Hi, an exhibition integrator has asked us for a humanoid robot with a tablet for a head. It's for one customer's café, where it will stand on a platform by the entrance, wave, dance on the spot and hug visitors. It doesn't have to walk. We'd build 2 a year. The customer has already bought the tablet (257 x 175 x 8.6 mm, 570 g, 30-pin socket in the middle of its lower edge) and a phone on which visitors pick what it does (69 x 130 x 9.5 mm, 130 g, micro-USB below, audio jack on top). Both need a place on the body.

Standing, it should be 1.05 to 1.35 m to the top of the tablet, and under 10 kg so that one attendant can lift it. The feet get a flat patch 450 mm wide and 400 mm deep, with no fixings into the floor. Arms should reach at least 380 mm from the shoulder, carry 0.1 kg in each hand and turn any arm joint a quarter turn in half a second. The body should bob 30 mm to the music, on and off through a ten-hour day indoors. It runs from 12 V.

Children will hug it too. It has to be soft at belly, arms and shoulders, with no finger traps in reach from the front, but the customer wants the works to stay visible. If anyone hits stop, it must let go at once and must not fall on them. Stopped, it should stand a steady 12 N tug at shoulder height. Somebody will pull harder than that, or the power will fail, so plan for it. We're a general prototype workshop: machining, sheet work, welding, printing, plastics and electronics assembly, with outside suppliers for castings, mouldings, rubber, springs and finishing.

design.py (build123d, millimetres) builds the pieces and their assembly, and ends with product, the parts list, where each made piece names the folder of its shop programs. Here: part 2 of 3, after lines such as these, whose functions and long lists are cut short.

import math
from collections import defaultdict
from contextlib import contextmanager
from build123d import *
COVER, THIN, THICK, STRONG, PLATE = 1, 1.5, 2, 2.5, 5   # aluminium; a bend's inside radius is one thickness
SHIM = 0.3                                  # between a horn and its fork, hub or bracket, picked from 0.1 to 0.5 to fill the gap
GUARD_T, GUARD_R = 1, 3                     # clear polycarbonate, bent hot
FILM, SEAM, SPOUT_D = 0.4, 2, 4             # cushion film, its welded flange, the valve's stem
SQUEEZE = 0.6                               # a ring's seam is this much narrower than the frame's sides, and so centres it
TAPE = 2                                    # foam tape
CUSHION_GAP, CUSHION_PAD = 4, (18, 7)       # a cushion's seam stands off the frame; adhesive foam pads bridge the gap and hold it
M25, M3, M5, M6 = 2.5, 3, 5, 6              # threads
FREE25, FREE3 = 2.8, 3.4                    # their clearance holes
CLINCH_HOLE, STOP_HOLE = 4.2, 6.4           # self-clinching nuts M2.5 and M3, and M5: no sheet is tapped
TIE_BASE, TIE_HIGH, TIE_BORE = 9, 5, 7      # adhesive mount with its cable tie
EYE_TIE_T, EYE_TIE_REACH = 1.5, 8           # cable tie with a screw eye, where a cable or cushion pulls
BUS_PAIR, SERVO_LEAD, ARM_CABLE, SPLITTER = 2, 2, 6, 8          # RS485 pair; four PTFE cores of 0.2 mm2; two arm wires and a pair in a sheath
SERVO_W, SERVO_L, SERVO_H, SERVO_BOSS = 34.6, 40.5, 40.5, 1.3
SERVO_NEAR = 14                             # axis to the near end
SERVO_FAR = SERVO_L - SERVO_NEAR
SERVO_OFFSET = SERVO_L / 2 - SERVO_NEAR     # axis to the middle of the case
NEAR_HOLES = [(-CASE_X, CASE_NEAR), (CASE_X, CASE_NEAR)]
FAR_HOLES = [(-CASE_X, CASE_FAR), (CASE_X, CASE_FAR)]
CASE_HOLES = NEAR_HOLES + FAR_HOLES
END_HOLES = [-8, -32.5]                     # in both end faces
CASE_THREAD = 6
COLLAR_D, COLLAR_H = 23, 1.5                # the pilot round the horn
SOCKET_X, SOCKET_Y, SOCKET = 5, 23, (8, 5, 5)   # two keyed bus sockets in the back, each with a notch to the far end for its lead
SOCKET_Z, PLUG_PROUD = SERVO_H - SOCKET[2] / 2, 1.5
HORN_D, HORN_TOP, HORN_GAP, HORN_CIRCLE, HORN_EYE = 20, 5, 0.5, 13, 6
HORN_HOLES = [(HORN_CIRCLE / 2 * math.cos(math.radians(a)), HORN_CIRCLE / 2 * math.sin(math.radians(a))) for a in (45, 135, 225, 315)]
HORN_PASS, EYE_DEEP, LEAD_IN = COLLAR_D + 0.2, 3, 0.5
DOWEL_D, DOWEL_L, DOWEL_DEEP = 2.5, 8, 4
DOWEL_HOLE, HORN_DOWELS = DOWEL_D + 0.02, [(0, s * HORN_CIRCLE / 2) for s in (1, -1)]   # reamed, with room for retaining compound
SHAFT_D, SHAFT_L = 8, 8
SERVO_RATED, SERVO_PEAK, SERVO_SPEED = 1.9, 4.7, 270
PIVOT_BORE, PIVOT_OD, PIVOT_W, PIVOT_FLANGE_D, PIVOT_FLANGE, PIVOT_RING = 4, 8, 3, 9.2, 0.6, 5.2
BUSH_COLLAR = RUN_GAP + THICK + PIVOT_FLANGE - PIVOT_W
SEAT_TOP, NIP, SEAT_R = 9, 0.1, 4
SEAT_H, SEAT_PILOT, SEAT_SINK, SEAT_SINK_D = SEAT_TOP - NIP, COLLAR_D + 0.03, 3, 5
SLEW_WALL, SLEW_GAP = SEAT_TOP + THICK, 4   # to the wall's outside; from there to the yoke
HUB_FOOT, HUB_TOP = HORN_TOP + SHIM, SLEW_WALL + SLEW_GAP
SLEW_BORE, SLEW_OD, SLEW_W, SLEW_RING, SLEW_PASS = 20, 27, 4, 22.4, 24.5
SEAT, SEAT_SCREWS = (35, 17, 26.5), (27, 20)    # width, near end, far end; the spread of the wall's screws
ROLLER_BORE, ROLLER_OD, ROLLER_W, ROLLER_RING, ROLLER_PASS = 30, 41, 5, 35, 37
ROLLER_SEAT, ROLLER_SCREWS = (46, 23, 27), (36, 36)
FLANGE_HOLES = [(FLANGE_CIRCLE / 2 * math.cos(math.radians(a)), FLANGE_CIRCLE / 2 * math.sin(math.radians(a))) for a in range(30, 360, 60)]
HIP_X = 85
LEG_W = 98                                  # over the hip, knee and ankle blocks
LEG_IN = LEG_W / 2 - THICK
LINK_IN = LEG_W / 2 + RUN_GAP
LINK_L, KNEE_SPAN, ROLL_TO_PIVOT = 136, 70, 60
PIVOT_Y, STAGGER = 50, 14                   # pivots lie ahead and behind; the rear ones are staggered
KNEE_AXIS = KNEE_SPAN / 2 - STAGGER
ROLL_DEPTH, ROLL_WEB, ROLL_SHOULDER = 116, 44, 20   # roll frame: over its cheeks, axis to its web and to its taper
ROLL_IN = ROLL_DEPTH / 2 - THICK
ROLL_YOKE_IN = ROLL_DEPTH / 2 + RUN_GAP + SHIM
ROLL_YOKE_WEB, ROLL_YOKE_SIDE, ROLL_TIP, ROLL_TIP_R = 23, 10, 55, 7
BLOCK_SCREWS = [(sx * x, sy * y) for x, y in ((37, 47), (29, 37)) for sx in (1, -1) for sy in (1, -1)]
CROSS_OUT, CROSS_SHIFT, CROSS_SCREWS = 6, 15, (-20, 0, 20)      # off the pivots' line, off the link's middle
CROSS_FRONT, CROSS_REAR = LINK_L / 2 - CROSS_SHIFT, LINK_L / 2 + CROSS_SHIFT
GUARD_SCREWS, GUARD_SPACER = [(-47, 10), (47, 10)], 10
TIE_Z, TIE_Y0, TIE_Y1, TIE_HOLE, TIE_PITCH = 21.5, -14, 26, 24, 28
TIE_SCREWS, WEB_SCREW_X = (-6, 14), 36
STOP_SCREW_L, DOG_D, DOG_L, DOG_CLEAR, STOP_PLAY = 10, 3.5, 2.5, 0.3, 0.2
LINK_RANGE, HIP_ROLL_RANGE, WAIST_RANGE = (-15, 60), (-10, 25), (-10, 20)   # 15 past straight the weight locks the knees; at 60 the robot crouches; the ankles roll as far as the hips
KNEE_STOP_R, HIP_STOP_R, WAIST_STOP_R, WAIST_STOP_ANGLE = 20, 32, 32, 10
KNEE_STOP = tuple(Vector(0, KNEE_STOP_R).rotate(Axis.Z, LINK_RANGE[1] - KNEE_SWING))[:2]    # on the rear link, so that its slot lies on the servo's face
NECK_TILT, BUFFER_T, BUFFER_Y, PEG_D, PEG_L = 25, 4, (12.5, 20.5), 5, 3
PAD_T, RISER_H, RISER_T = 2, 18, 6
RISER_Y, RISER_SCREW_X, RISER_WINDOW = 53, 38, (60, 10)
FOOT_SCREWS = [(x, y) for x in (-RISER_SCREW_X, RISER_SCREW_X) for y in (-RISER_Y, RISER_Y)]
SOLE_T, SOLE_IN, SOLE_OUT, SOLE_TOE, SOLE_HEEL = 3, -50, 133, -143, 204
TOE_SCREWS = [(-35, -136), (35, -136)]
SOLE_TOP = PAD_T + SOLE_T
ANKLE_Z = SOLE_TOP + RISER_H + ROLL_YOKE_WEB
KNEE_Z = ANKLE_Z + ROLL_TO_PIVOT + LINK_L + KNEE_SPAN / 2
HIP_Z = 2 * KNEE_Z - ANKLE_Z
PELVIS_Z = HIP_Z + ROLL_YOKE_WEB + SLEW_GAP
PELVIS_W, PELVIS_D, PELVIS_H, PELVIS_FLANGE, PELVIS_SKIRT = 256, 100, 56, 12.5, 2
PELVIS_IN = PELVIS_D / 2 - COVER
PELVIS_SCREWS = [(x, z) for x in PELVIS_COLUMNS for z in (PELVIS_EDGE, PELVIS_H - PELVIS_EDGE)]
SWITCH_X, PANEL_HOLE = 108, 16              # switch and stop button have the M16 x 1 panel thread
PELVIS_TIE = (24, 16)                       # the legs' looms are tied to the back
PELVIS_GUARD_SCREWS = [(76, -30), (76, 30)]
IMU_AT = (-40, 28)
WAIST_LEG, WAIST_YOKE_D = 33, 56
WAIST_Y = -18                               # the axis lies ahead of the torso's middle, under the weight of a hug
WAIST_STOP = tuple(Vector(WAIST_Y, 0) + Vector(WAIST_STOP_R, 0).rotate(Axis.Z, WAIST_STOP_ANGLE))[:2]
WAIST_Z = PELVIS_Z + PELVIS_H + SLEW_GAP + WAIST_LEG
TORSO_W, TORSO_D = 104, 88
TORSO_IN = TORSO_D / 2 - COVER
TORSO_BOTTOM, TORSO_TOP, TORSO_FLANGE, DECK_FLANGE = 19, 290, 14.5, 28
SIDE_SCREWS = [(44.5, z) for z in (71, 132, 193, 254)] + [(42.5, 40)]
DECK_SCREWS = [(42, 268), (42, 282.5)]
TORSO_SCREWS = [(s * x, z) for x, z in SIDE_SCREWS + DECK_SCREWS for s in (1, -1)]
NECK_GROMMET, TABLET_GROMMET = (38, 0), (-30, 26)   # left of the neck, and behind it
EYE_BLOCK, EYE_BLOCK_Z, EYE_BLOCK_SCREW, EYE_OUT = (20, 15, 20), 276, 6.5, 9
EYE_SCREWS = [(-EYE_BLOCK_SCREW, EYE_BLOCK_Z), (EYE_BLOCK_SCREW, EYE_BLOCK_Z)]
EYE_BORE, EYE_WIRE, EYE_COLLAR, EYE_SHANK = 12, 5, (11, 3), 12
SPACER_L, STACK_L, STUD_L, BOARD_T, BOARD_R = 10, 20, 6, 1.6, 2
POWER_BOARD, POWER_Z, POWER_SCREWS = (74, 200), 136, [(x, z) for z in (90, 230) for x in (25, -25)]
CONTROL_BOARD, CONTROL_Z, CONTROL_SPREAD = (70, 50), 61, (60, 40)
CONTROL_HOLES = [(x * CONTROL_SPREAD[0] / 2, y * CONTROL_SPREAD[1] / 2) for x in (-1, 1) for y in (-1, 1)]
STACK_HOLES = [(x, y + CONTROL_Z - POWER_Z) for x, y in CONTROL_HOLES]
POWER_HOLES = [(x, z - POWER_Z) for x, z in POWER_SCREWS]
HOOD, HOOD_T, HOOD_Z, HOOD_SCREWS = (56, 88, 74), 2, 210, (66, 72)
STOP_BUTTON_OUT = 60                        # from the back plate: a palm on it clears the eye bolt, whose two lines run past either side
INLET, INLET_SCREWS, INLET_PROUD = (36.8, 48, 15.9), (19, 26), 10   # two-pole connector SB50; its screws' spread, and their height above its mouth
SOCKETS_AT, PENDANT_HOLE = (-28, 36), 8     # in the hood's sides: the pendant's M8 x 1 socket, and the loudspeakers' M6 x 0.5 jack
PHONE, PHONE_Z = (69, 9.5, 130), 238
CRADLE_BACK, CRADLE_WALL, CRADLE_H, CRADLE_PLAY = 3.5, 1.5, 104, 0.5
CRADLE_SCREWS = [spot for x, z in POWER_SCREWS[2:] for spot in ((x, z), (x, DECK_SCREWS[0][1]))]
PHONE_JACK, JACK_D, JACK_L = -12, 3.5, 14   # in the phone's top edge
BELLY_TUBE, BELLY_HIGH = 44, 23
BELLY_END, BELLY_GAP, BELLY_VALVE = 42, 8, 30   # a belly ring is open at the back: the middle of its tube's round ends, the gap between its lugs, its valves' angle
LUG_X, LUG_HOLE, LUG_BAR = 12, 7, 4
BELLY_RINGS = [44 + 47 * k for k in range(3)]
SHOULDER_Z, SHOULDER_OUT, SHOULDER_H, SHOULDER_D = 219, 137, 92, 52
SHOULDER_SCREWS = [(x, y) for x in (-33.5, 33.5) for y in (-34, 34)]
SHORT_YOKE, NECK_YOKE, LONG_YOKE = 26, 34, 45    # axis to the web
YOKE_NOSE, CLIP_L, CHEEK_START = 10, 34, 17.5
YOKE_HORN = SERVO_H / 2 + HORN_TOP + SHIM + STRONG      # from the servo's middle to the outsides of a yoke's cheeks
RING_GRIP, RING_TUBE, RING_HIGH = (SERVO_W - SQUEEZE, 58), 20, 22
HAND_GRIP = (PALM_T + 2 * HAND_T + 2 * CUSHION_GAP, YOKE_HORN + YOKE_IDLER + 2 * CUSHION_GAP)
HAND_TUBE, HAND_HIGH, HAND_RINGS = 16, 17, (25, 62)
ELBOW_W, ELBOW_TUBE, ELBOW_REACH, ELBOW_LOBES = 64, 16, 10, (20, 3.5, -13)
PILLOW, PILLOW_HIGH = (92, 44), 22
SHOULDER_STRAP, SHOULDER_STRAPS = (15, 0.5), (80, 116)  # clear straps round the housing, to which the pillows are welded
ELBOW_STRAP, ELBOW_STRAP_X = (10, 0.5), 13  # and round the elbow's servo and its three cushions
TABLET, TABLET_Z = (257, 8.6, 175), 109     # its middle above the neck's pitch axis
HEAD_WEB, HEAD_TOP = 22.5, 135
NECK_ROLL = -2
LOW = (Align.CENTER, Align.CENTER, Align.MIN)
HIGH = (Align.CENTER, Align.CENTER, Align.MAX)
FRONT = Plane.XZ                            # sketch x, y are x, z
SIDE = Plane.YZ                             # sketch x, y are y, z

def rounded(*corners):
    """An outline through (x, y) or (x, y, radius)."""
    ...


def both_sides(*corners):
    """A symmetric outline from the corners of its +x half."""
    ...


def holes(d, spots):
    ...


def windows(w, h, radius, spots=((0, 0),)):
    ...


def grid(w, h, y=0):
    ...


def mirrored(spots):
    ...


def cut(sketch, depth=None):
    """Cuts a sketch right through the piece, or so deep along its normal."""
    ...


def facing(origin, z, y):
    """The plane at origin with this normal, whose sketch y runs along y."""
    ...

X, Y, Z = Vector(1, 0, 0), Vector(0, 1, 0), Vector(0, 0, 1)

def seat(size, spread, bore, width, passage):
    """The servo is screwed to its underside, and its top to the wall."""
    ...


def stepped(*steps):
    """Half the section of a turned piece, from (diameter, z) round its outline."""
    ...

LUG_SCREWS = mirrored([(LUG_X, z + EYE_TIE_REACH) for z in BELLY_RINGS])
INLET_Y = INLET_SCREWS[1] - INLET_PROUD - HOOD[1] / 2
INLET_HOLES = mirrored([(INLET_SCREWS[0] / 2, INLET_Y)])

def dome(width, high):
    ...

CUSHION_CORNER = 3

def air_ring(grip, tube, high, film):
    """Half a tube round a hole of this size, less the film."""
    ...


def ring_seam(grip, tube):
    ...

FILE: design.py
def air_horseshoe(film):
    """Half a tube round the back and sides of the elbow, less the film."""
    x, y, bend = ELBOW_W / 2 - CUSHION_CORNER, SERVO_W / 2 + CUSHION_GAP - CUSHION_CORNER, CUSHION_CORNER + SEAM + ELBOW_TUBE / 2
    section = dome(ELBOW_TUBE - 2 * film, ELBOW_TUBE / 2 - film)
    end = facing((x + bend, -ELBOW_REACH, 0), Y, Z)
    with BuildPart() as p:
        revolve(end * split(section, Plane.YZ, mode=Mode.PRIVATE), Axis(end.origin, Z), 180)
        extrude(end * section, amount=y + ELBOW_REACH)
        revolve(facing((x + bend, y, 0), Y, Z) * section, Axis((x, y, 0), Z), 90)
        extrude(facing((0, y + bend, 0), X, Z) * section, amount=x)
        mirror(about=Plane.YZ)
    return p.part


def horseshoe_seam():
    x, y, band = ELBOW_W / 2, SERVO_W / 2 + CUSHION_GAP, ELBOW_TUBE + 2 * SEAM
    end = -ELBOW_REACH - band / 2
    return both_sides((x, y, CUSHION_CORNER), (x, end, 8), (x + band, end, 8), (x + band, y + band, CUSHION_CORNER + band))


def air_pillow(film):
    """Half a pillow, less the film; its valve is in a long side."""
    with BuildPart() as p:
        extrude(windows(PILLOW[0] - 2 * film, PILLOW[1] - 2 * film, 19 - film), amount=PILLOW_HIGH - film, taper=4)
        fillet(p.edges().group_by(Axis.Z)[-1], 16 - film)
    return p.part


def pillow_seam():
    return windows(PILLOW[0] + 2 * SEAM, PILLOW[1] + 2 * SEAM, 2)


def spout(edge, d):
    """Half the passage for a valve, from inside the cushion to the seam's edge."""
    with BuildPart() as p:
        extrude(facing((0, edge, 0), -Y, Z) * dome(d, d / 2), amount=SEAM + 3)
    return p.part


def cushion_half(air, seam, valves=(Pos(),)):
    """valves: each one's move from the middle of the back."""
    edge = seam.bounding_box().max.Y
    with BuildPart() as p:
        add(air(0))
        extrude(seam, amount=FILM)
        add([at * spout(edge, SPOUT_D + 2 * FILM) for at in valves])
        add(air(FILM), mode=Mode.SUBTRACT)
        add([at * spout(edge, SPOUT_D) for at in valves], mode=Mode.SUBTRACT)
    return p.part


BELLY_GRIP = (TORSO_W - SQUEEZE, TORSO_D + 2 * CUSHION_GAP)
BELLY_CORNER = [size / 2 - CUSHION_CORNER for size in BELLY_GRIP]
BELLY_VALVES = [Pos(s * BELLY_CORNER[0], BELLY_CORNER[1]) * Rot(Z=-s * BELLY_VALVE) * Pos(Y=-BELLY_CORNER[1]) for s in (1, -1)]


def air_belly(film):
    """Half a tube round the belly, with two round ends at the back, less the film."""
    (x, y), bend = BELLY_CORNER, CUSHION_CORNER + SEAM + BELLY_TUBE / 2
    section = dome(BELLY_TUBE - 2 * film, BELLY_HIGH - film)
    end = facing((BELLY_END, y + bend, 0), X, Z)
    with BuildPart() as p:
        extrude(facing((x + bend, 0, 0), Y, Z) * section, amount=y)
        revolve(facing((x + bend, y, 0), Y, Z) * section, Axis((x, y, 0), Z), 90)
        mirror(about=Plane.XZ)
        extrude(facing((0, -y - bend, 0), X, Z) * section, amount=x)
        extrude(end * section, amount=x - BELLY_END)
        revolve(end * section, Axis(end.origin, -Y), 90)
        mirror(about=Plane.YZ)
    return p.part


def belly_seam():
    """At the back it ends in two lugs, each with a hole for a tie."""
    x, y, band = BELLY_GRIP[0] / 2, BELLY_GRIP[1] / 2, BELLY_TUBE + 2 * SEAM
    outline = both_sides((x, -y, CUSHION_CORNER), (x, y, CUSHION_CORNER), (BELLY_GAP / 2, y, 2), (BELLY_GAP / 2, y + band, 30),
                         (x + band, y + band, CUSHION_CORNER + band), (x + band, -y - band, CUSHION_CORNER + band))
    return outline - holes(LUG_HOLE, mirrored([(LUG_X, y + LUG_BAR + LUG_HOLE / 2)]))


def air_arm(film):
    return air_ring(RING_GRIP, RING_TUBE, RING_HIGH, film)


def air_hand(film):
    return air_ring(HAND_GRIP, HAND_TUBE, HAND_HIGH, film)


def make_belly_cushion():
    return cushion_half(air_belly, belly_seam(), BELLY_VALVES)


def make_arm_cushion():
    return cushion_half(air_arm, ring_seam(RING_GRIP, RING_TUBE))


def make_hand_cushion():
    return cushion_half(air_hand, ring_seam(HAND_GRIP, HAND_TUBE))


def make_elbow_cushion():
    return cushion_half(air_horseshoe, horseshoe_seam())


def make_shoulder_cushion():
    return cushion_half(air_pillow, pillow_seam())


# Bought parts

def plug_outline():
    """A four-pole plug with its key."""
    return windows(*SOCKET[:2], 0.4) + windows(1.6, 1.2, 0.2, [(0, SOCKET[1] / 2)])


def make_servo_case():
    with BuildPart() as p:
        extrude(windows(SERVO_W, SERVO_L, 2, [(0, -SERVO_OFFSET)]), amount=-SERVO_H)
        chamfer(p.edges().filter_by(Plane.XY), LEAD_IN)
        revolve(stepped((HORN_D + 0.6, 0), (COLLAR_D, 0), (COLLAR_D, COLLAR_H - 0.3), (COLLAR_D - 0.6, COLLAR_H), (HORN_D + 0.6, COLLAR_H)), Axis.Z)
        with Locations((0, 0, -SERVO_H)):
            Cylinder(6, SERVO_BOSS, align=HIGH)
        cut(holes(SHAFT_D + 0.1, [(0, 0)]), -SHAFT_L - 0.1)
        cut(holes(M25, CASE_HOLES), -CASE_THREAD)
        cut(Pos(Z=-SERVO_H) * holes(M25, CASE_HOLES), CASE_THREAD)
        cut(Pos(Z=-SERVO_H - SERVO_BOSS) * holes(M25, [(0, 0)]), CASE_THREAD)
        for y, inward in ((SERVO_NEAR, -Y), (-SERVO_FAR, Y)):
            cut(facing((0, y, 0), inward, Z) * holes(M25, [(0, z) for z in END_HOLES]), CASE_THREAD)
        for s in (1, -1):
            cut(Pos(s * SOCKET_X, -SOCKET_Y, -SERVO_H) * plug_outline(), SOCKET[2])
            cut(Pos(s * SOCKET_X, -SERVO_FAR, -SERVO_H) * windows(3, 4, 0.2), SOCKET[2] - 1)
    return p.part


def make_servo_horn():
    """Its own screw lies sunk in the eye."""
    floor = HORN_TOP - EYE_DEEP
    with BuildPart() as p:
        revolve(stepped((0, -SHAFT_L), (SHAFT_D, -SHAFT_L), (SHAFT_D, HORN_GAP), (HORN_D, HORN_GAP), (HORN_D, HORN_TOP - LEAD_IN), (HORN_D - 2 * LEAD_IN, HORN_TOP),
                        (HORN_EYE, HORN_TOP), (HORN_EYE, floor), (4.7, floor), (3.6, floor + 1.4), (0, floor + 1.4)), Axis.Z)
        cut(holes(M25, HORN_HOLES))
        cut(Pos(Z=HORN_TOP) * holes(DOWEL_HOLE, HORN_DOWELS), -DOWEL_DEEP)
    return p.part


def make_dowel():
    with BuildPart() as p:
        Cylinder(DOWEL_D / 2, DOWEL_L, align=LOW)
        chamfer(p.edges().filter_by(GeomType.CIRCLE), DOWEL_D / 10)
    return p.part


def make_servo_plug():
    with BuildPart() as p:
        extrude(Pos(Z=-PLUG_PROUD) * plug_outline(), amount=SOCKET[2] + PLUG_PROUD)
    return p.part


def ring(bore, outside, width, flange_d=0, flange=0):
    with BuildPart() as p:
        Cylinder(outside / 2, width, align=LOW)
        if flange:
            extrude(Pos(Z=width) * holes(flange_d, [(0, 0)]), amount=-flange)
        cut(holes(bore, [(0, 0)]))
    return p.part


def make_screw(d, length):
    """ISO 7380 button head."""
    head, high, key = {M25: (4.7, 1.4, 1.5), M3: (5.7, 1.65, 2)}[d]
    with BuildPart() as p:
        revolve(FRONT * rounded((0, -length), (d / 2, -length), (d / 2, 0), (head / 2, 0), (head / 2 - 0.2, 0.4 * high), (0.7 * key, high), (0, high)), Axis.Z)
        with BuildSketch(Plane.XY.offset(high)):
            RegularPolygon(key / 2, 6, major_radius=False)
        extrude(amount=-0.6 * high, mode=Mode.SUBTRACT)
    return p.part


def make_stop_screw():
    """ISO 4028 M5 with its long dog point, whose tip is z = 0."""
    with BuildPart() as p:
        revolve(stepped((0, 0), (DOG_D, 0), (DOG_D, DOG_L), (M5, DOG_L), (M5, STOP_SCREW_L), (0, STOP_SCREW_L)), Axis.Z)
        with BuildSketch(Plane.XY.offset(STOP_SCREW_L)):
            RegularPolygon(1.25, 6, major_radius=False)
        extrude(amount=-3, mode=Mode.SUBTRACT)
    return p.part


def make_eye_bolt():
    """Its collar bears on z = 0, and its eye stands fore and aft."""
    with BuildPart() as p:
        Cylinder(M5 / 2, EYE_SHANK, align=HIGH)
        Cylinder(EYE_COLLAR[0] / 2, EYE_COLLAR[1], align=LOW)
        with Locations(SIDE * Pos(Y=1 + EYE_WIRE + EYE_BORE / 2)):
            Torus((EYE_BORE + EYE_WIRE) / 2, EYE_WIRE / 2)
    return p.part


def make_clinch_nut(d):
    body, high, shank = (8.7, 2, STOP_HOLE) if d == M5 else (6.3, 1.5, CLINCH_HOLE)
    with BuildPart() as p:
        Cylinder(body / 2, high, align=LOW)
        Cylinder(shank / 2, 0.9, align=HIGH)
        cut(holes(d, [(0, 0)]))
    return p.part


def make_stack_spacer():
    """A hexagon spacer with a stud below and a thread above."""
    with BuildPart() as p:
        with BuildSketch():
            RegularPolygon(2.75, 6, major_radius=False)
        extrude(amount=STACK_L)
        Cylinder(M3 / 2, STUD_L, align=HIGH)
        cut(Pos(Z=STACK_L) * holes(M3, [(0, 0)]), -STUD_L)
    return p.part


def make_nut(d, flats, high, collar=None):
    """A hexagon nut or spacer; collar: diameter and height of a locking insert."""
    with BuildPart() as p:
        with BuildSketch():
            RegularPolygon(flats / 2, 6, major_radius=False)
        extrude(amount=high)
        if collar:
            Cylinder(collar[0] / 2, collar[1], align=LOW)
        cut(holes(d, [(0, 0)]))
    return p.part


def make_tablet():
    """Its back is y = 0."""
    w, t, h = TABLET
    with BuildPart() as p:
        extrude(FRONT * windows(w, h, 9), amount=t)
        fillet(p.edges().group_by(Axis.Y)[-1], 3)
        chamfer(p.edges().group_by(Axis.Y)[0], 0.6)
        cut(FRONT.offset(t) * (windows(217, 136, 0.5) + holes(3, [(0, h / 2 - 9)])), -0.1)  # screen and camera
        cut(Pos(0, -t / 2, -h / 2) * windows(20, 3, 1), 6)  # 30-pin socket
    return p.part


def make_phone():
    w, t, h = PHONE
    with BuildPart() as p:
        extrude(FRONT * windows(w, h, 7), amount=t)
        fillet(p.edges().group_by(Axis.Y)[-1], 2)
        cut(FRONT.offset(t) * (windows(58, 100, 0.5, [(0, 1)]) + windows(16, 2, 0.9, [(0, h / 2 - 9)]) + windows(16, 5, 2, [(0, 8 - h / 2)])), -0.2)  # screen, earpiece, key
        cut(Pos(0, -t / 2, -h / 2) * windows(7, 2, 0.5), 5)  # micro-USB socket
        cut(Pos(PHONE_JACK, -t / 2, h / 2) * holes(JACK_D, [(0, 0)]), -JACK_L - 0.5)  # 3.5 mm jack
    return p.part


def make_plug(body, tongue):
    """A moulded plug below z = 0, its tongue above."""
    with BuildPart() as p:
        extrude(windows(*body[:2], 2), amount=-body[2])
        extrude(windows(*tongue[:3]), amount=tongue[3])
    return p.part


def make_audio_plug():
    """An angled 3.5 mm jack plug: its pin lies below z = 0, and its lead leaves to -x."""
    with BuildPart() as p:
        Cylinder(JACK_D / 2, JACK_L, align=HIGH)
        Cylinder(3.5, 13, align=LOW)
        fillet(p.edges().group_by(Axis.Z)[-1], 2)
        extrude(SIDE * holes(5, [(0, 9.5)]), amount=-14, taper=2)
    return p.part


def make_panel_part(hole, depth, bezel, high, cap=None):
    """A round part that a nut holds in a panel whose outside is z = 0."""
    with BuildPart() as p:
        Cylinder(hole / 2, depth, align=HIGH)
        Cylinder(bezel / 2, high, align=LOW)
        if cap:
            Cylinder(cap[0] / 2 - 4, cap[1] - 4, align=LOW)
            extrude(Pos(Z=cap[1]) * holes(cap[0], [(0, 0)]), amount=-5)
        chamfer(p.edges().group_by(Axis.Z)[-1], 1)
    return p.part


def make_supply_inlet():
    """Two-pole connector SB50, lying on z = 0 with its screws on the x axis. Its contacts lie deep in the mouth, at -y."""
    (w, long, t), mouth = INLET, -INLET_SCREWS[1]
    with BuildPart() as p:
        extrude(FRONT.offset(-mouth) * windows(w, t, 1, [(0, t / 2)]), amount=-long)
        cut(FRONT.offset(-mouth) * windows(w / 2 - 3, t / 2 - 1.5, 0.5, mirrored([(w / 4 - 0.5, 0.7 * t)])), -19)
        cut(holes(3.6, mirrored([(INLET_SCREWS[0] / 2, 0)])))
    return p.part


def make_audio_socket():
    """3.5 mm jack socket with a threaded neck; the panel's inside is z = 0."""
    with BuildPart() as p:
        Cylinder(4, 12, align=HIGH)
        Cylinder(M6 / 2, 4.5, align=LOW)
        cut(Pos(Z=4.5) * holes(JACK_D + 0.1, [(0, 0)]), -JACK_L - 0.5)
    return p.part


def make_pendant_socket():
    """Four-pole M8 socket; the panel's outside is z = 0."""
    with BuildPart() as p:
        add(make_panel_part(PENDANT_HOLE, 12, 12, 4))
        cut(Pos(Z=4) * holes(1.2, grid(3, 3)), -6)
    return p.part


def make_block(w, d, h, radius):
    with BuildPart() as p:
        extrude(windows(w, d, radius), amount=h)
    return p.part


def make_tie_mount():
    """Stands on z = 0; the cable runs along y."""
    with BuildPart() as p:
        extrude(windows(TIE_BASE, TIE_BASE, 1), amount=TIE_HIGH - TIE_BORE / 2)
        extrude(FRONT * holes(TIE_BORE + 2, [(0, TIE_HIGH)]), amount=1.25, both=True)
        cut(FRONT * holes(TIE_BORE - 0.2, [(0, TIE_HIGH)]))
    return p.part


def make_eye_tie():
    """Its eye lies on z = 0 round the z axis; the loop stands beside it, and the cable runs along y."""
    with BuildPart() as p:
        with BuildSketch(Pos(EYE_TIE_REACH / 2)):
            SlotCenterToCenter(EYE_TIE_REACH, 6)
        extrude(amount=EYE_TIE_T)
        extrude(FRONT * holes(TIE_BORE + 2, [(EYE_TIE_REACH, TIE_HIGH)]), amount=1.25, both=True)
        cut(FRONT * holes(TIE_BORE - 0.2, [(EYE_TIE_REACH, TIE_HIGH)]))
        cut(holes(FREE25, [(0, 0)]))
    return p.part


def strap(size, *corners):
    """A closed strap round the x axis, whose inside runs through these corners."""
    inside = rounded(*corners)
    with BuildPart() as p:
        extrude(SIDE * (offset(inside, size[1], mode=Mode.PRIVATE) - inside), amount=size[0] / 2, both=True)
    return p.part


def make_shoulder_strap():
    return strap(SHOULDER_STRAP, *[(y * SHOULDER_D / 2, z * SHOULDER_H / 2) for y, z in ((1, 1), (-1, 1), (-1, -1), (1, -1))])


def make_elbow_strap():
    front, back = -SERVO_W / 2, SERVO_W / 2 + CUSHION_GAP + ELBOW_TUBE + 2 * SEAM
    top, foot, r = ELBOW_LOBES[0] + ELBOW_TUBE / 2, ELBOW_LOBES[-1] - ELBOW_TUBE / 2, ELBOW_TUBE / 2
    return strap(ELBOW_STRAP, (front, SERVO_FAR), (front, -SERVO_NEAR), (back - 12, foot, r), (back, foot, r), (back, top, r), (-front, top, r), (0, SERVO_FAR))


def make_grommet(hole, bore, panel):
    with BuildPart() as p:
        Cylinder(hole / 2 + 2, panel + 2)
        fillet(p.edges().filter_by(GeomType.CIRCLE), 0.6)
        extrude(holes(hole + 5, [(0, 0)]) - holes(hole, [(0, 0)]), amount=panel / 2, both=True, mode=Mode.SUBTRACT)
        cut(holes(bore, [(0, 0)]))
    return p.part


def make_valve():
    with BuildPart() as p:
        Cylinder(SPOUT_D / 2, SEAM + 3, align=HIGH)
        Cylinder(3, 3, align=LOW)
        cut(Pos(Z=-SEAM - 3) * holes(2, [(0, 0)]), SEAM + 3)
    return p.part


# Putting it together. Limbs are laid out for the robot's left (+x); the right side is their mirror image.

def frame(origin, z=Z, y=Y):
    return Location(facing(origin, z, y))

class Layout:
    """Gathers the copies with their places and bodies, the joints, and the order of assembly."""

    def __init__(self):
        self.places, self.bodies = defaultdict(list), defaultdict(list)
        self.joints, self.loops, self.drives, self.joins, self.cables, self.tools, self.stops = [], [], [], [], [], [], []
        self.steps = self.order = []
        self.side, self.groups = 1, 0

    def name(self, word):
        return ("left " if self.side > 0 else "right ") + word

    def place(self, at):
        p, s = Plane(at), self.side
        return Location(Plane((s * p.origin.X, p.origin.Y, p.origin.Z), (p.x_dir.X, s * p.x_dir.Y, s * p.x_dir.Z), (s * p.z_dir.X, p.z_dir.Y, p.z_dir.Z)))

    def handed(self, at):
        """For a piece that is its own mirror image when it is turned round."""
        return at * Rot(Z=90 - 90 * self.side)

    def point(self, at, p=(0, 0, 0)):
        x, y, z = (at * Pos(*p)).position
        return [round(v, 4) for v in (self.side * x, y, z)]

    def way(self, at, v):
        return [round(a - b, 4) for a, b in zip(self.point(at, Vector(v) * 100), self.point(at))]

    def unit(self, at, v):
        return [round(c / 100, 6) for c in self.way(at, Vector(v).normalized())]

    def add(self, piece, at, body):
        self.places[piece].append(self.place(at))
        self.bodies[body].append(f"{piece}-{len(self.places[piece])}")
        return self.bodies[body][-1]

    def step(self, copies, at, moves):
        """moves: the way out of its place, in the axes of at."""
        if not self.steps:
            self.steps.append({"put": copies})
        elif len(moves) == 1:
            self.steps.append({"put": copies, "from": self.unit(at, moves[0]), "travel": round(moves[0].length)})
        else:
            self.steps.append({"put": copies, "path": [[c * m.length for c in self.unit(at, m)] for m in moves]})

    def put(self, piece, at, body, *moves):
        copy = self.add(piece, at, body)
        self.step([copy], at, moves)
        return copy

    def several(self, piece, at, spots, body, *moves):
        copies = [self.add(piece, at * Pos(*spot), body) for spot in spots]
        self.step(copies, at, moves)
        return copies

    def wrap(self, piece, at, body, *round_):
        """A strap or tie, closed where it lies round these copies."""
        copy = self.add(piece, at, body)
        self.steps.append({"put": [copy], "in_place": "tied"})
        self.joins += [[copy, other, "tie"] for other in round_]
        return copy

    def screws(self, size, at, spots, body):
        """Heads on the plane z = 0 of at."""
        return self.several("Screw " + size, at, spots, body, 20 * Z)

    def join(self, kind, copies, other):
        self.joins += [[copy, other, kind] for copy in copies]

    @contextmanager
    def group(self, name, at=None, *moves):
        self.groups += 1
        name, outer, self.steps = f"{name} {self.groups}", self.steps, []
        yield
        inner, self.steps = self.steps, outer
        if outer:
            outer.append({"group": name, "steps": inner})
            self.step(["@" + name], at, moves)
        else:
            outer += inner

    def hinge(self, name, on, moves, at, axis, travel=None, pose=0, servos=()):
        joint = {"name": name, "type": "hinge", "on": on, "moves": moves, "at": self.point(at), "axis": [self.side * c for c in self.unit(at, axis)]}
        if travel:
            joint["range"] = [travel[0] - pose, travel[1] - pose]
        self.joints.append(joint)
        if servos:
            self.drives.append({"joint": name, "by": list(servos[0]), "rated": SERVO_RATED * len(servos), "peak": SERVO_PEAK * len(servos), "speed": SERVO_SPEED})

    def servo(self, at, case_body, horn_body, *moves, horn=None):
        """horn: the frame of what is screwed to it, if that stands turned."""
        pair = [self.add("Servo case", at, case_body), self.add("Servo horn", horn or at, horn_body)]
        self.step(pair, at, moves)
        return pair

    def plug(self, at, servo, body, *moves):
        """The lead's plug, in the first socket of the servo whose face is at."""
        self.join("press", [self.put("Servo plug", at * Pos(SOCKET_X, -SOCKET_Y, -SERVO_H), body, -5.2 * Z, *moves)], servo[0])

    def shim(self, at, body, way):
        """Slid in between the horn of the servo whose face is at and the fork, which goes on with that much play."""
        self.put("Horn shim", at * Pos(Z=HORN_TOP), body, way)

    def dowels(self, at, servo, fork, body):
        """Through the fork's cheek and the shim, or the knee's link, to the floor of their holes in the horn of the servo whose face is at.
        They slide in with medium retaining compound, so nothing is pressed through the servo's shaft, and stand proud for pliers."""
        pins = self.several("Dowel", at * Pos(Z=HORN_TOP - DOWEL_DEEP), HORN_DOWELS, body, 20 * Z)
        for holder in (servo[1], fork):
            self.join("glue", pins, holder)

    def stop_screw(self, at, reach, body):
        """Goes into the nut on z = 0 of at, until its point is nearly through the slotted sheet; reach: to that sheet's far side."""
        return self.put("Stop screw", at * Pos(Z=DOG_CLEAR - reach), body, 20 * Z)

    def stop(self, joint, angle, *between):
        self.stops.append({"joint": joint, "at": angle, "between": list(between)})

    def clinch(self, size, at, spots, plate, body, *moves):
        self.join("press", self.several("Clinch nut " + size, at, spots, body, *moves), plate)

    def grommet(self, piece, at, plate, body):
        self.join("snap", [self.put(piece, at, body, 10 * Z)], plate)

    def tie(self, at, base, body, *moves):
        self.join("glue", [self.put("Tie mount", at, body, *moves)], base)

    def eye_tie(self, at, body, *moves):
        """Under a screw's head; its loop lies toward x."""
        self.put("Eye tie", self.handed(at), body, *moves)
        self.screws("M2.5x8", at * Pos(Z=EYE_TIE_T), [(0, 0)], body)

    def panel_part(self, piece, nut, at, wall, body, *nut_moves):
        """at: on the outside of a panel."""
        self.put(piece, at, body, 35 * Z)
        self.put(nut, at * Pos(Z=-wall) * Rot(Y=180), body, *(nut_moves or [35 * Z]))

    def pivot(self, at, plate, body, on, *bush_moves):
        """A bearing in the plate, and the bush in it that stands on z = 0 of at."""
        seat = at * Pos(Z=BUSH_COLLAR)
        rings = [self.add("Pivot bearing outer", seat, body), self.add("Pivot bearing inner", seat, on)]
        self.step(rings, at, [10 * Z])
        self.join("press", rings[:1], plate)
        self.join("glue", [self.put("Pivot bush", at, on, *(bush_moves or [-10 * Z]))], rings[1])  # retaining compound keeps it in until its screw is set

    def pivot_screw(self, at, on):
        self.screws("M2.5x10", at * Pos(Z=BUSH_COLLAR + PIVOT_W), [(0, 0)], on)

    def slew(self, at, body, turns, *moves, horn=None, roller=False):
        """Servo, seat, bearing and hub, built as a unit and screwed behind a wall. horn: the frame of the yoke that it turns."""
        horn = horn or at
        seat, bearing, width, spread = ("Roller seat", "Roller ring", ROLLER_W, ROLLER_SCREWS) if roller else ("Bearing seat", "Slewing bearing", SLEW_W, SEAT_SCREWS)
        with self.group("slewing unit", at, *moves):
            self.put(seat, at, body)
            servo = self.servo(at, body, turns, -20 * Z, horn=horn)
            self.screws("M2.5x8", at * Pos(Z=SEAT_SINK), FAR_HOLES, body)
            self.plug(at, servo, body, -20 * Z)
            self.put("Horn shim", horn * Pos(Z=HORN_TOP), turns, 20 * Z)
            with self.group("bearing", at, 20 * Z):
                rings = [self.add(f"{bearing} {half}", at * Pos(Z=SEAT_TOP - width), on) for half, on in (("outer", body), ("inner", turns))]
                self.step(rings, at, [])
                self.join("press", [self.put("Roller cup" if roller else "Hub", horn, turns, (-10 if roller else 10) * Z)], rings[1])
        self.screws("M2.5x8", at * Pos(Z=SLEW_WALL), grid(*spread), body)
        if roller:
            self.put("Roller flange", horn, turns, 20 * Z)
            self.screws("M2.5x16", horn * Pos(Z=HUB_TOP + THICK), HORN_HOLES, turns)
        return servo

    def yoke(self, piece, at, body, on):
        """A yoke with its bearing and bush; at is the middle of its servo."""
        copy = self.put(piece, at, body)
        self.pivot(at * IDLER, copy, body, on, -8 * Z, 40 * X)
        return copy

    def close_yoke(self, at, body, on):
        self.shim(at * FACE, body, 40 * X)
        self.screws("M2.5x6", at * Pos(Z=YOKE_HORN), HORN_HOLES, body)
        self.pivot_screw(at * IDLER, on)

    def clamp_servo(self, at, servo, spots, cheek, body):
        """Screws through a cheek on each face of the servo whose middle is at, and its plug through the cheek's window."""
        for face in (at, at * Rot(Y=180)):
            self.screws("M2.5x6", face * Pos(Z=SERVO_H / 2 + cheek), spots, body)
        self.plug(at * FACE, servo, body, -20 * Z)

    def cushion(self, piece, at, edge, body, *moves, pads=(), holder=None, valves=(Pos(),)):
        """pads: for each, the way to the holder's face, how far that is, and the half (1 or -1) that it is stuck to."""
        with self.group("cushion", at, *moves):
            halves = {-1: self.put(piece, at * Rot(Y=180), body)}
            stems = [self.put("Valve", at * move * frame((0, edge, 0), Y, Z), body, 20 * Y) for move in valves]
            halves[1] = self.put(piece, at, body, 10 * Z)
            stuck = [self.put("Cushion pad", at * frame(way * far + Z * half * (CUSHION_PAD[1] / 2 + FILM + 0.1), way, Z), body, -8 * Z, 40 * half * Y) for way, far, half in pads]
        self.join("weld", [halves[1], *stems], halves[-1])  # high-frequency weld, all round the seam and the valve's stem
        self.join("weld", stems, halves[1])
        for pad, (_, _, half) in zip(stuck, pads):
            self.join("glue", [pad], halves[half])
        self.join("glue", stuck, holder)
        return halves

    def pair(self, d, *through):
        """Two single wires side by side."""
        for s in (1, -1):
            self.cable(d, *[(body, Pos(0.5 * s * d, 0, 0.3 * s * d) * at, *rest) for body, at, *rest in through])

    def splitter(self, body, at, start, end):
        """The sleeve in which servos' leads branch off a loom."""
        way = Vector(end) - Vector(start)
        self.cable(SPLITTER, (body, at, start, way), (body, at, end, way))

    def course(self, through):
        """through: (body, frame, point, direction); without a direction it runs smoothly from the point before to the next."""
        spots = [Vector(self.point(stop[1], stop[2])) for stop in through]
        smooth = lambda k: ((spots[k + 1] - spots[k]).normalized() + (spots[k] - spots[k - 1]).normalized()).normalized()
        return [(body, spots[k], Vector(self.unit(at, way[0])) if way else smooth(k)) for k, (body, at, _, *way) in enumerate(through)]

    def draw(self, d, course):
        self.cables.append({"d": d, "finish": "black rubber", "through": [[body, *[[round(c, 4) for c in v] for v in vectors]] for body, *vectors in course]})

    def cable(self, d, *through):
        self.draw(d, self.course(through))

    def bundle(self, d, *through, bus=None):
        """bus: the pair's own way from its plug, in place of the first two points."""
        course, wires = self.course(through), ([], [], [])
        before = course[0][2]
        across, rise = before.cross(X).normalized(), math.sqrt((d + BUS_PAIR) ** 2 - d ** 2) / 2
        for body, spot, way in course:
            across -= (before + way) * (across.dot(way) / (1 + before.dot(way)))
            for wire, aside in zip(wires, (across * (d / 2), across * (-d / 2), way.cross(across) * (self.side * rise))):
                wire.append((body, spot + aside, way))
            before = way
        if bus:
            wires[2][:2] = self.course(bus)
        for size, wire in zip((d, d, BUS_PAIR), wires):
            self.draw(size, wire)


FACE = Pos(Z=SERVO_H / 2)                                   # from a servo's middle to its horn's side
IDLER = Pos(Z=-SERVO_H / 2 - SERVO_BOSS) * Rot(Y=180)       # and to the boss on its back
WORLD = Pos()
PELVIS = Pos(Z=PELVIS_Z)
TORSO = Pos(Z=WAIST_Z)
HIP = frame((HIP_X, 0, HIP_Z), -Z, Y)
KNEE = Pos(HIP_X, 0, KNEE_Z)
ANKLE = Pos(HIP_X, 0, ANKLE_Z)
HIP_YAW = frame((HIP_X, 0, PELVIS_Z + SLEW_WALL), -Z, X)
WAIST_YAW = frame((0, 0, PELVIS_Z + PELVIS_H - SLEW_WALL), Z, -Y)
HIP_TIE = HIP * frame((LEG_W / 2 - TIE_BASE / 2, 0, ROLL_WEB - THICK), -Z, -X)
LOOM_TIE = PELVIS * frame((PELVIS_TIE[0], PELVIS_D / 2, PELVIS_TIE[1]), Y, -Z)
WAIST_REACH, HIP_REACH, KNEE_REACH = HORN_TOP + SHIM + STRONG, HORN_TOP + SHIM + THICK, HORN_TOP + THICK     # from a stop screw's nut to the servo's face
WAIST_NUT = TORSO * frame((TORSO_W / 2 - THICK + WAIST_REACH, *WAIST_STOP), X, Z)
HIP_NUT = HIP * frame((0, ROLL_IN + HIP_REACH, HIP_STOP_R), Y, Z)
ANKLE_NUT = ANKLE * frame((0, ROLL_IN + HIP_REACH, HIP_STOP_R), Y, Z)
NECK_YAW = frame((0, 0, WAIST_Z + TORSO_TOP - SLEW_WALL), Z, Y)


def lay_pelvis_channel(lay, piece, at):
    plate = lay.put(piece, at, "pelvis")
    for s in (1, -1):
        lay.clinch("M3", at * frame((0, s * (PELVIS_IN - THICK), 0), -s * Y, Z), PELVIS_SCREWS[0::2], plate, "pelvis", 5 * Z, 20 * Y)
    return plate


def lay_pelvis(lay):
    body, yaw = "pelvis", {}
    floor = lay_pelvis_channel(lay, "Pelvis floor", PELVIS)
    for lay.side in (1, -1):
        yaw[lay.side] = lay.slew(HIP_YAW, body, lay.name("hip yoke"), -30 * Z, horn=HIP * Pos(Z=-ROLL_YOKE_WEB - HUB_TOP), roller=True)
    lay.side = 1
    lay.join("glue", [lay.put("Inertial sensor", PELVIS * Pos(*IMU_AT, THICK), body, 60 * Z)], floor)
    outside = PELVIS * frame((0, -PELVIS_D / 2, 0), -Y, Z)
    with lay.group("pelvis front", WORLD, -30 * Y):
        lay.put("Pelvis front", PELVIS * Pos(Y=-PELVIS_IN), body)
        lay.panel_part("Power switch", "Panel nut", outside * Pos(SWITCH_X, PELVIS_H / 2), COVER, body)
    lay.screws("M3x5", outside, PELVIS_SCREWS[0::2], body)
    with lay.group("pelvis lid", WORLD, 70 * Z):
        turned = PELVIS * Pos(Z=PELVIS_H) * Rot(Y=180)
        lid = lay_pelvis_channel(lay, "Pelvis lid", turned)
        lay.clinch("M2.5", turned * Pos(Z=THICK), mirrored(PELVIS_GUARD_SCREWS), lid, body, 20 * Z)
        waist = lay.slew(WAIST_YAW, body, "waist", -30 * Z, roller=True)
    lay.screws("M3x5", outside, PELVIS_SCREWS[1::2], body)
    outside = PELVIS * frame((0, PELVIS_D / 2, 0), Y, Z)
    with lay.group("pelvis back", WORLD, 110 * Y):
        back = lay.put("Pelvis back", PELVIS, body)
        lay.grommet("Trunk grommet", outside * Pos(0, PELVIS_H / 2, -COVER / 2), back, body)
    lay.screws("M3x5", outside, PELVIS_SCREWS, body)
    for lay.side in (1, -1):
        top = PELVIS * Pos(Z=PELVIS_H)
        lay.tie(LOOM_TIE, back, body, 20 * Z)
        lay.put("Pelvis guard", top * frame((0, 0, 0), Z, X), body, 70 * Z)
        lay.screws("M2.5x5", top * Pos(Z=GUARD_T), PELVIS_GUARD_SCREWS, body)
    lay.side = 1
    with lay.group("waist yoke", TORSO, 20 * Z):
        fork = lay.put("Waist yoke", TORSO, "waist")
        for lay.side in (-1, 1):
            lay.clinch("M5", WAIST_NUT, [(0, 0)], fork, "waist", 10 * Z)
    lay.screws("M2.5x6", TORSO * Pos(Z=STRONG - WAIST_LEG), FLANGE_HOLES, "waist")
    lay.hinge("waist yaw", body, "waist", WAIST_YAW, Z, (-45, 45), servos=[waist])
    return yaw, fork


def roll_face(at, s):
    """The face of a block's rear (s = 1) or front servo."""
    return at * frame((0, s * ROLL_IN, 0), s * Y, -Z)


def knee_face(s, up):
    return KNEE * frame((s * LEG_IN, PIVOT_Y, up * KNEE_AXIS), s * X, -up * Z)


def lay_roll_block(lay, at, body, yoke, hip=False):
    """The hip's or ankle's block: a servo pair in the roll frame, and the frame for the links' pivots."""
    servos = []
    roll = lay.put("Roll frame", lay.handed(at), body)
    lay.clinch("M3", at * Pos(Z=ROLL_WEB - THICK) * Rot(Y=180), BLOCK_SCREWS, roll, body, 70 * Z)
    if hip:
        lay.tie(HIP_TIE, roll, body, 70 * Z)
    for s in (-1, 1):
        face = roll_face(at, s)
        servos.append(lay.servo(face, body, yoke, -7 * Z, 50 * Y))
        lay.screws("M2.5x6", face * Pos(Z=THICK), CASE_HOLES, body)
        lay.plug(face, servos[-1], body, 60 * Y - 5 * Z)
    with lay.group("pivot frame", at, 20 * Z):
        pivots = lay.put("Pivot frame", at, body)
        for s in (1, -1):
            for y, z in ((-PIVOT_Y, ROLL_TO_PIVOT), (PIVOT_Y, ROLL_TO_PIVOT + STAGGER)):
                lay.clinch("M2.5", at * frame((s * LEG_IN, y, z), -s * X, Z), [(0, 0)], pivots, body, 5 * Z, 40 * Y)
    lay.screws("M3x6", at * Pos(Z=ROLL_WEB + THICK), BLOCK_SCREWS, body)
    return servos, roll


def close_roll_yoke(lay, at, yoke, fork=None, servos=()):
    """fork: the hip's yoke, which is dowelled to the horns of these servos."""
    for k, s in enumerate((-1, 1)):
        lay.shim(roll_face(at, s), yoke, 70 * X)
        if fork:
            lay.dowels(roll_face(at, s), servos[k], fork, yoke)
        lay.screws("M2.5x6", at * frame((0, s * (ROLL_YOKE_IN + THICK), 0), s * Y, Z), HORN_HOLES, yoke)
    tip = at * frame((0, -ROLL_YOKE_IN, ROLL_TIP), Y, Z)
    lay.put("Stop post", tip, yoke, 30 * Y)
    lay.screws("M2.5x6", tip * Pos(Z=-THICK) * Rot(Y=180), [(0, 0)], yoke)


def lay_knee(lay):
    body, servos, plates = lay.name("knee"), {1: [], -1: []}, {}
    lay.put("Knee web", KNEE * frame((0, TIE_Y1, 0), Y, Z), body)
    lay.several("Knee tie", KNEE, [(0, 0, TIE_Z), (0, 0, -TIE_Z)], body, -20 * Y)
    lay.screws("M2.5x6", KNEE * frame((0, TIE_Y1 + THIN, 0), Y, Z), grid(2 * WEB_SCREW_X, 2 * TIE_Z), body)
    for s in (1, -1):
        with lay.group("knee side", KNEE, 60 * s * X):
            plate = plates[s] = lay.put("Knee side", KNEE * Pos(s * (LEG_IN + THICK / 2)), body)
            lay.clinch("M2.5", KNEE * frame((s * LEG_IN, -PIVOT_Y, 0), -s * X, Z), [(0, KNEE_SPAN / 2), (0, -KNEE_SPAN / 2)], plate, body, 10 * Z)
            for up, limb in ((1, "thigh"), (-1, "shank")):
                face = knee_face(s, up)
                servos[up].append(lay.servo(face, body, lay.name(f"rear {limb}"), -60 * Z))
                lay.screws("M2.5x6", face * Pos(Z=THICK), CASE_HOLES, body)
                lay.plug(face, servos[up][-1], body, -20 * Z)
        lay.screws("M2.5x8", KNEE * frame((s * LEG_W / 2, 0, 0), s * X, Z), [(s * y, z) for y in TIE_SCREWS for z in (TIE_Z, -TIE_Z)], body)
    return servos, plates


def link_frame(up, out):
    """The knee's end of the thigh's (up = 1) or shank's, front (out = -1) or rear links."""
    return KNEE * frame((0, out * PIVOT_Y, up * (KNEE_AXIS if out > 0 else KNEE_SPAN / 2)), up * Z, out * Y)


def link_pivots(at, along):
    return [at * frame((s * LEG_W / 2, 0, along), s * X, Z) for s in (1, -1)]


def knee_nut(up, s):
    return link_frame(up, 1) * frame((s * (LEG_IN + KNEE_REACH), *KNEE_STOP), s * X, Z)


def lay_links(lay, up, out, body, ends):
    """Two links and their cross plate; ends: the body that each bearing's bush is screwed to, by its place along the link.
    The cross plate's screws stay a turn loose until the frame is on its blocks."""
    at, middle, bars = link_frame(up, out), CROSS_REAR if out > 0 else CROSS_FRONT, {}
    with lay.group("link frame", at, 130 * Y):
        lay.put("Cross plate", at * frame((0, CROSS_OUT, middle), Y, Z), body)
        for k, s in enumerate((1, -1)):
            with lay.group("link", at, 20 * s * X):
                bar = bars[s] = lay.put("Rear link" if out > 0 else "Front link", at * Pos(s * (LINK_IN + THICK / 2)), body)
                if out > 0:
                    lay.clinch("M5", knee_nut(up, s), [(0, 0)], bar, body, 10 * Z)
                for along, on in ends.items():
                    lay.pivot(link_pivots(at, along)[k], bar, body, on)
            lay.screws("M2.5x8", at * frame((s * (LINK_IN + THICK), CROSS_OUT, middle), s * X, Z), [(0, z) for z in CROSS_SCREWS], body)
    return bars


def close_links(lay, at, ends):
    for along, on in ends.items():
        for pivot in link_pivots(at, along):
            lay.pivot_screw(pivot, on)


def close_knee(lay, up, limb, plates, servos, links):
    """links: by their side in the link's own frame, whose x is turned round below the knee."""
    body = lay.name(f"rear {limb}")
    for k, s in enumerate((1, -1)):
        lay.dowels(knee_face(s, up), servos[k], links[up * s], body)
    for s in (1, -1):
        lay.screws("M2.5x6", link_frame(up, 1) * frame((s * (LINK_IN + THICK), 0, 0), s * X, Z), HORN_HOLES, body)
    screws = {s: lay.stop_screw(knee_nut(up, s), KNEE_REACH, body) for s in (1, -1)}
    for angle in LINK_RANGE:
        lay.stop(lay.name(limb), angle, screws[up], plates[1])


def lay_foot(lay):
    body, sole = lay.name("foot"), Pos(HIP_X, 0, PAD_T)
    plate = lay.put("Left sole" if lay.side > 0 else "Right sole", sole, body)
    lay.several("Foot riser", sole, [(0, y, SOLE_T) for y in (RISER_Y, -RISER_Y)], body, 20 * Z)
    lay.screws("M3x8", sole * Rot(Y=180), FOOT_SCREWS, body)
    pad = lay.add("Sole pad", sole * Pos(Z=-PAD_T / 2) * Rot(Y=0 if lay.side > 0 else 180), body)
    lay.step([pad], sole, [-10 * Z])
    lay.join("glue", [pad], plate)
    with lay.group("ankle yoke", ANKLE, 20 * Z):
        fork = lay.put("Ankle yoke", ANKLE, body)
        lay.clinch("M5", ANKLE_NUT, [(0, 0)], fork, body, 10 * Z)
    lay.screws("M3x8", ANKLE * Pos(Z=THICK - ROLL_YOKE_WEB), FOOT_SCREWS, body)


def lay_leg(lay, yaw):
    yoke, hip, knee, ankle, foot = map(lay.name, ("hip yoke", "hip", "knee", "ankle", "foot"))
    rear, front = {up: link_frame(up, 1) for up in (1, -1)}, {up: link_frame(up, -1) for up in (1, -1)}
    rear_thigh, front_thigh, rear_shank, front_shank = map(lay.name, ("rear thigh", "front thigh", "rear shank", "front shank"))
    with lay.group("hip yoke", HIP, 20 * Z):
        fork = lay.put("Roll yoke", HIP, yoke)
        lay.clinch("M5", HIP_NUT, [(0, 0)], fork, yoke, 10 * Z)
    lay.screws("M2.5x5", HIP * Pos(Z=THICK - ROLL_YOKE_WEB), FLANGE_HOLES, yoke)
    with lay.group("hip block", HIP, 100 * Z):
        hip_pair, slotted = lay_roll_block(lay, HIP, hip, yoke, hip=True)
    close_roll_yoke(lay, HIP, yoke, fork, hip_pair)
    screw = lay.stop_screw(HIP_NUT, HIP_REACH, yoke)
    for angle in HIP_ROLL_RANGE:
        lay.stop(lay.name("hip roll"), angle, screw, slotted)
    thigh_links = lay_links(lay, 1, 1, rear_thigh, {LINK_L: hip})
    close_links(lay, rear[1], {LINK_L: hip})
    with lay.group("knee block", KNEE, -120 * Z):
        knee_pairs, plates = lay_knee(lay)
    close_knee(lay, 1, "thigh", plates, knee_pairs[1], thigh_links)
    lay_links(lay, 1, -1, front_thigh, {0: knee, LINK_L: hip})
    close_links(lay, front[1], {0: knee, LINK_L: hip})
    shank_links = lay_links(lay, -1, 1, rear_shank, {LINK_L: ankle})
    close_knee(lay, -1, "shank", plates, knee_pairs[-1], shank_links)
    with lay.group("ankle block", ANKLE, -60 * Z):
        ankle_pair, slotted = lay_roll_block(lay, ANKLE, ankle, foot)
    close_links(lay, rear[-1], {LINK_L: ankle})
    lay_links(lay, -1, -1, front_shank, {0: knee, LINK_L: ankle})
    close_links(lay, front[-1], {0: knee, LINK_L: ankle})
    with lay.group("foot", ANKLE, -100 * Z):
        lay_foot(lay)
    close_roll_yoke(lay, ANKLE, foot)
    screw = lay.stop_screw(ANKLE_NUT, HIP_REACH, foot)
    for angle in HIP_ROLL_RANGE:
        lay.stop(lay.name("ankle roll"), angle, screw, slotted)
    lay.put("Toe cover", Pos(HIP_X, 0, SOLE_TOP), foot, -90 * Y)
    lay.screws("M3x10", Pos(HIP_X, 0, PAD_T) * Rot(Y=180), TOE_SCREWS, foot)
    lay.several("Lock nut", Pos(HIP_X, 0, SOLE_TOP + GUARD_T), TOE_SCREWS, foot, 20 * Z)
    for up, guard, body in ((1, "Thigh guard", front_thigh), (-1, "Shank guard", front_shank)):
        face = front[up] * frame((0, CROSS_OUT + PLATE / 2, CROSS_FRONT), Y, Z)
        lay.several("Guard spacer", face, GUARD_SCREWS, body, 20 * Z)
        lay.put(guard, face * Pos(Z=GUARD_SPACER), body, 110 * Z)
        lay.screws("M2.5x16", face * Pos(Z=GUARD_SPACER + GUARD_T), GUARD_SCREWS, body)

    # Yaw ends where a heel still clears the standing one. The inward end of roll is reached with the other leg moving the same way; against a standing leg the shank guards meet first
    lay.hinge(lay.name("hip yaw"), "pelvis", yoke, HIP_YAW, -Z, (-20, 20), servos=[yaw])
    lay.hinge(lay.name("hip roll"), yoke, hip, Pos(HIP_X, 0, HIP_Z), -Y, HIP_ROLL_RANGE, servos=hip_pair)
    lay.hinge(lay.name("hip rear pivot"), hip, rear_thigh, Pos(Z=LINK_L) * Pos(rear[1].position), -X)
    lay.hinge(lay.name("thigh"), rear_thigh, knee, Pos(rear[1].position), X, LINK_RANGE, servos=knee_pairs[1])
    lay.hinge(lay.name("hip front pivot"), hip, front_thigh, Pos(Z=LINK_L) * Pos(front[1].position), -X)
    lay.hinge(lay.name("shank"), knee, rear_shank, Pos(rear[-1].position), X, LINK_RANGE, servos=knee_pairs[-1])
    lay.hinge(lay.name("knee front pivot"), knee, front_shank, Pos(front[-1].position), X)
    lay.hinge(lay.name("ankle rear pivot"), rear_shank, ankle, Pos(Z=-LINK_L) * Pos(rear[-1].position), -X)
    lay.hinge(lay.name("ankle roll"), ankle, foot, ANKLE, Y, HIP_ROLL_RANGE, servos=ankle_pair)
    lay.loops += [{"between": [front_thigh, knee], "at": lay.point(front[1]), "axis": [1, 0, 0]},
                  {"between": [front_shank, ankle], "at": lay.point(front[-1], (0, 0, LINK_L)), "axis": [1, 0, 0]}]


WAIST_SERVO = TORSO * frame((TORSO_W / 2 - THICK, WAIST_Y, 0), X, -Z)
WIRES_TIE, WAIST_TIE = (TORSO * frame((x, WAIST_Y + SERVO_W / 2, 16), Y, -Z) for x in (16, 32))     # on each waist servo's back
CHEST = TORSO * frame((0, -TORSO_D / 2, 0), -Y, Z)          # the outsides of the two plates
BACK = TORSO * frame((0, TORSO_D / 2, 0), Y, Z)
POWER_AT = CHEST * Pos(0, POWER_Z, -COVER - SPACER_L) * Rot(Y=180)
CONTROL_AT = POWER_AT * Pos(0, CONTROL_Z - POWER_Z, BOARD_T + STACK_L) * Rot(Z=180)
HOOD_AT = BACK * Pos(Y=HOOD_Z)
STOP_AT = HOOD_AT * frame((0, HOOD[1] / 2, STOP_BUTTON_OUT), Y, Z)  # it faces up: a slap on it goes down through the legs
INLET_AT = HOOD_AT * Pos(0, INLET_Y, HOOD[2] - HOOD_T) * Rot(Y=180)
PENDANT_AT, AUDIO_AT = (HOOD_AT * frame((s * HOOD[0] / 2, *SOCKETS_AT), s * X, Y) for s in (-1, 1))
WAIST_SPLITTER = (0, 20, 46)
EYE_AT = TORSO * Pos(0, TORSO_IN, EYE_BLOCK_Z)


def lay_boards(lay):
    """The power board on eight spacers, of which the lower four carry the control board and rest on the chest plate."""
    body, top = "torso", POWER_AT * Pos(Z=BOARD_T)
    with lay.group("boards", POWER_AT, 20 * Z):
        lay.put("Power board", POWER_AT, body)
        lay.several("Board spacer", POWER_AT * Pos(Z=-SPACER_L), POWER_HOLES + STACK_HOLES, body, -20 * Z)
        lay.screws("M3x5", top, POWER_HOLES, body)
        lay.several("Stack spacer", top, STACK_HOLES, body, 20 * Z)
        lay.put("Control board", CONTROL_AT, body, 20 * Z)
        lay.screws("M3x5", CONTROL_AT * Pos(Z=BOARD_T), CONTROL_HOLES, body)
    lay.screws("M3x5", CHEST, POWER_SCREWS[:2], body)


def lay_torso(lay, fork):
    """Its back stays open until every lead is plugged in."""
    body, pair = "torso", []
    with lay.group("torso", TORSO, 60 * Z):
        lay.put("Chest plate", TORSO * Pos(Y=COVER / 2 - TORSO_D / 2), body)
        lay_boards(lay)
        for lay.side in (1, -1):
            with lay.group("torso side", TORSO, 60 * X):
                wall = lay.put("Torso side" if lay.side > 0 else "Right torso side", TORSO * frame((TORSO_W / 2, 0, 0), Z, X), body)
                for s in (1, -1):
                    lay.clinch("M3", TORSO * frame((0, s * (TORSO_IN - THICK), 0), -s * Y, Z), [(s * x, z) for x, z in SIDE_SCREWS], wall, body, 3 * Z, -20 * s * X)
                lay.clinch("M3", HOUSING * Pos(Z=-THICK) * Rot(Y=180), SHOULDER_SCREWS, wall, body, 20 * Z)
                pair.append(lay.servo(WAIST_SERVO, body, "waist", -60 * Z))
                lay.screws("M2.5x6", WAIST_SERVO * Pos(Z=THICK), CASE_HOLES, body)
                lay.plug(WAIST_SERVO, pair[-1], body, -20 * Z)
                for tie in (WAIST_TIE, WIRES_TIE):
                    lay.tie(tie, pair[-1][0], body, 50 * Z)
            lay.screws("M3x5", CHEST, SIDE_SCREWS, body)
        lay.side = 1
        with lay.group("neck deck", TORSO, 70 * Z):
            deck = lay.put("Neck deck", TORSO, body)
            for s, more in ((1, EYE_SCREWS), (-1, CRADLE_SCREWS[1::2])):
                lay.clinch("M3", TORSO * frame((0, s * (TORSO_IN - THICK), 0), -s * Y, Z), mirrored(DECK_SCREWS) + more, deck, body, 5 * Z, -40 * Y)
            for spot in (NECK_GROMMET, TABLET_GROMMET):
                lay.grommet("Grommet", TORSO * Pos(*spot, TORSO_TOP - THICK / 2), deck, body)
            neck = lay.slew(NECK_YAW, body, "neck", -30 * Z)
            lay.put("Eye block", EYE_AT, body, 20 * Y)
            lay.screws("M3x20", BACK * Pos(Z=EYE_BLOCK[1] - COVER), EYE_SCREWS, body)
            lay.put("Eye bolt", EYE_AT * Pos(0, EYE_OUT, EYE_BLOCK[2] / 2), body, 20 * Z)
        lay.screws("M3x5", CHEST, mirrored(DECK_SCREWS), body)
    for lay.side, servo in zip((1, -1), pair):
        lay.shim(WAIST_SERVO, "waist", 40 * X)
        lay.dowels(WAIST_SERVO, servo, fork, "waist")
        lay.screws("M2.5x6", WAIST_SERVO * Pos(Z=WAIST_REACH), HORN_HOLES, "waist")
        screw = lay.stop_screw(WAIST_NUT, WAIST_REACH, "waist")
    for angle in WAIST_RANGE:
        lay.stop("waist pitch", angle, screw, wall)
    lay.side = 1
    cradle = lay.put("Phone cradle", TORSO * Pos(Y=-TORSO_D / 2), body, -70 * Y)
    lay.screws("M3x8", CHEST * Pos(Z=CRADLE_WALL), CRADLE_SCREWS, body)
    phone = lay.put("Phone", PHONE_AT, body, 140 * Z)
    lay.join("rests", [phone], cradle)
    lay.join("press", [lay.put("Phone plug", PHONE_AT * Pos(0, -PHONE[1] / 2, -PHONE[2] / 2), body, -5 * Z, -30 * Y)], phone)  # its spring contacts hold it
    lay.join("press", [lay.put("Audio plug", JACK_AT, body, 20 * Z)], phone)  # likewise
    lay.hinge("waist pitch", "waist", body, TORSO * Pos(Y=WAIST_Y), X, WAIST_RANGE, servos=pair)
    return neck


def lay_back(lay):
    """The looms are plugged in through the open back. The back plate then goes on with its hood, whose leads are long enough to be plugged in with it held 100 mm off.
    Last come the belly rings, opened and laid round from the front; with their six ties cut they come off again."""
    body = "torso"
    with lay.group("back", TORSO, 100 * Y):
        plate = lay.put("Back plate", TORSO * Pos(Y=TORSO_D / 2 - COVER / 2), body)
        inside = BACK * Pos(Z=-COVER) * Rot(Y=180)
        lay.clinch("M3", inside, grid(*HOOD_SCREWS, HOOD_Z), plate, body, 20 * Z)
        lay.clinch("M2.5", inside, LUG_SCREWS, plate, body, 20 * Z)
        with lay.group("hood", HOOD_AT, 40 * Z):
            lay.put("Hood", HOOD_AT, body)
            lay.put("Supply inlet", INLET_AT, body, 14 * Y, 80 * Z)
            lay.screws("M3x25", HOOD_AT * Pos(Z=HOOD[2]), INLET_HOLES, body)
            lay.several("Lock nut", INLET_AT * Pos(Z=INLET[2]), mirrored([(INLET_SCREWS[0] / 2, 0)]), body, 70 * Z)
            lay.panel_part("Stop button", "Panel nut", STOP_AT, HOOD_T, body, 28 * Z, -70 * Y)
            lay.panel_part("Pendant socket", "Socket nut", PENDANT_AT, HOOD_T, body, 14 * Z, 50 * X)
            lay.put("Audio socket", AUDIO_AT * Pos(Z=-HOOD_T), body, -8 * Z, 50 * X)
            lay.put("Audio nut", AUDIO_AT, body, 10 * Z)
        lay.screws("M3x5", HOOD_AT * Pos(Z=HOOD_T), grid(*HOOD_SCREWS), body)
    lay.screws("M3x5", BACK, TORSO_SCREWS, body)
    rings = [lay.cushion("Belly cushion", TORSO * Pos(Z=z), BELLY_GRIP[1] / 2 + BELLY_TUBE + 2 * SEAM, body, -220 * Y, valves=BELLY_VALVES) for z in BELLY_RINGS]
    for k, spot in enumerate(LUG_SCREWS):
        lay.wrap("Eye tie", BACK * Pos(*spot) * Rot(Z=-90), body, *rings[k // 2].values())
    lay.screws("M2.5x5", BACK * Pos(Z=EYE_TIE_T), LUG_SCREWS, body)


PHONE_AT = TORSO * Pos(0, -TORSO_D / 2 - CRADLE_BACK, PHONE_Z)
JACK_AT = PHONE_AT * Pos(PHONE_JACK, -PHONE[1] / 2, PHONE[2] / 2)
NECK = Pos(Z=WAIST_Z + TORSO_TOP + SLEW_GAP + SHORT_YOKE)
TILTED = NECK * Rot(Y=NECK_ROLL)
HEAD = TILTED * Pos(Z=CLIP_L + NECK_YOKE)
ROLL_SERVO = TILTED * frame((0, 0, 0), Y, -Z)
PITCH_SERVO = HEAD * frame((0, 0, 0), X, -Z)
TABLET_AT = HEAD * Pos(0, -HEAD_WEB - THIN - TAPE, TABLET_Z)


def lay_neck_yoke(lay, piece, at, body, on):
    fork = lay.yoke(piece, at, body, on)
    buffer = lay.put("Neck buffer", at * Pos(Z=YOKE_HORN - STRONG - BUFFER_T), body, -5 * Z, -40 * Y)
    lay.join("glue", [buffer], fork)
    return buffer


def lay_neck_pegs(lay, joint, at, body, buffer, pose=0):
    pegs = lay.several("Stop peg", at * FACE, NEAR_HOLES, body, 20 * Z)
    lay.screws("M2.5x8", at * FACE * Pos(Z=PEG_L), NEAR_HOLES, body)
    for peg, angle in zip(pegs, (-NECK_TILT, NECK_TILT)):
        lay.stop(joint, angle - pose, peg, buffer)
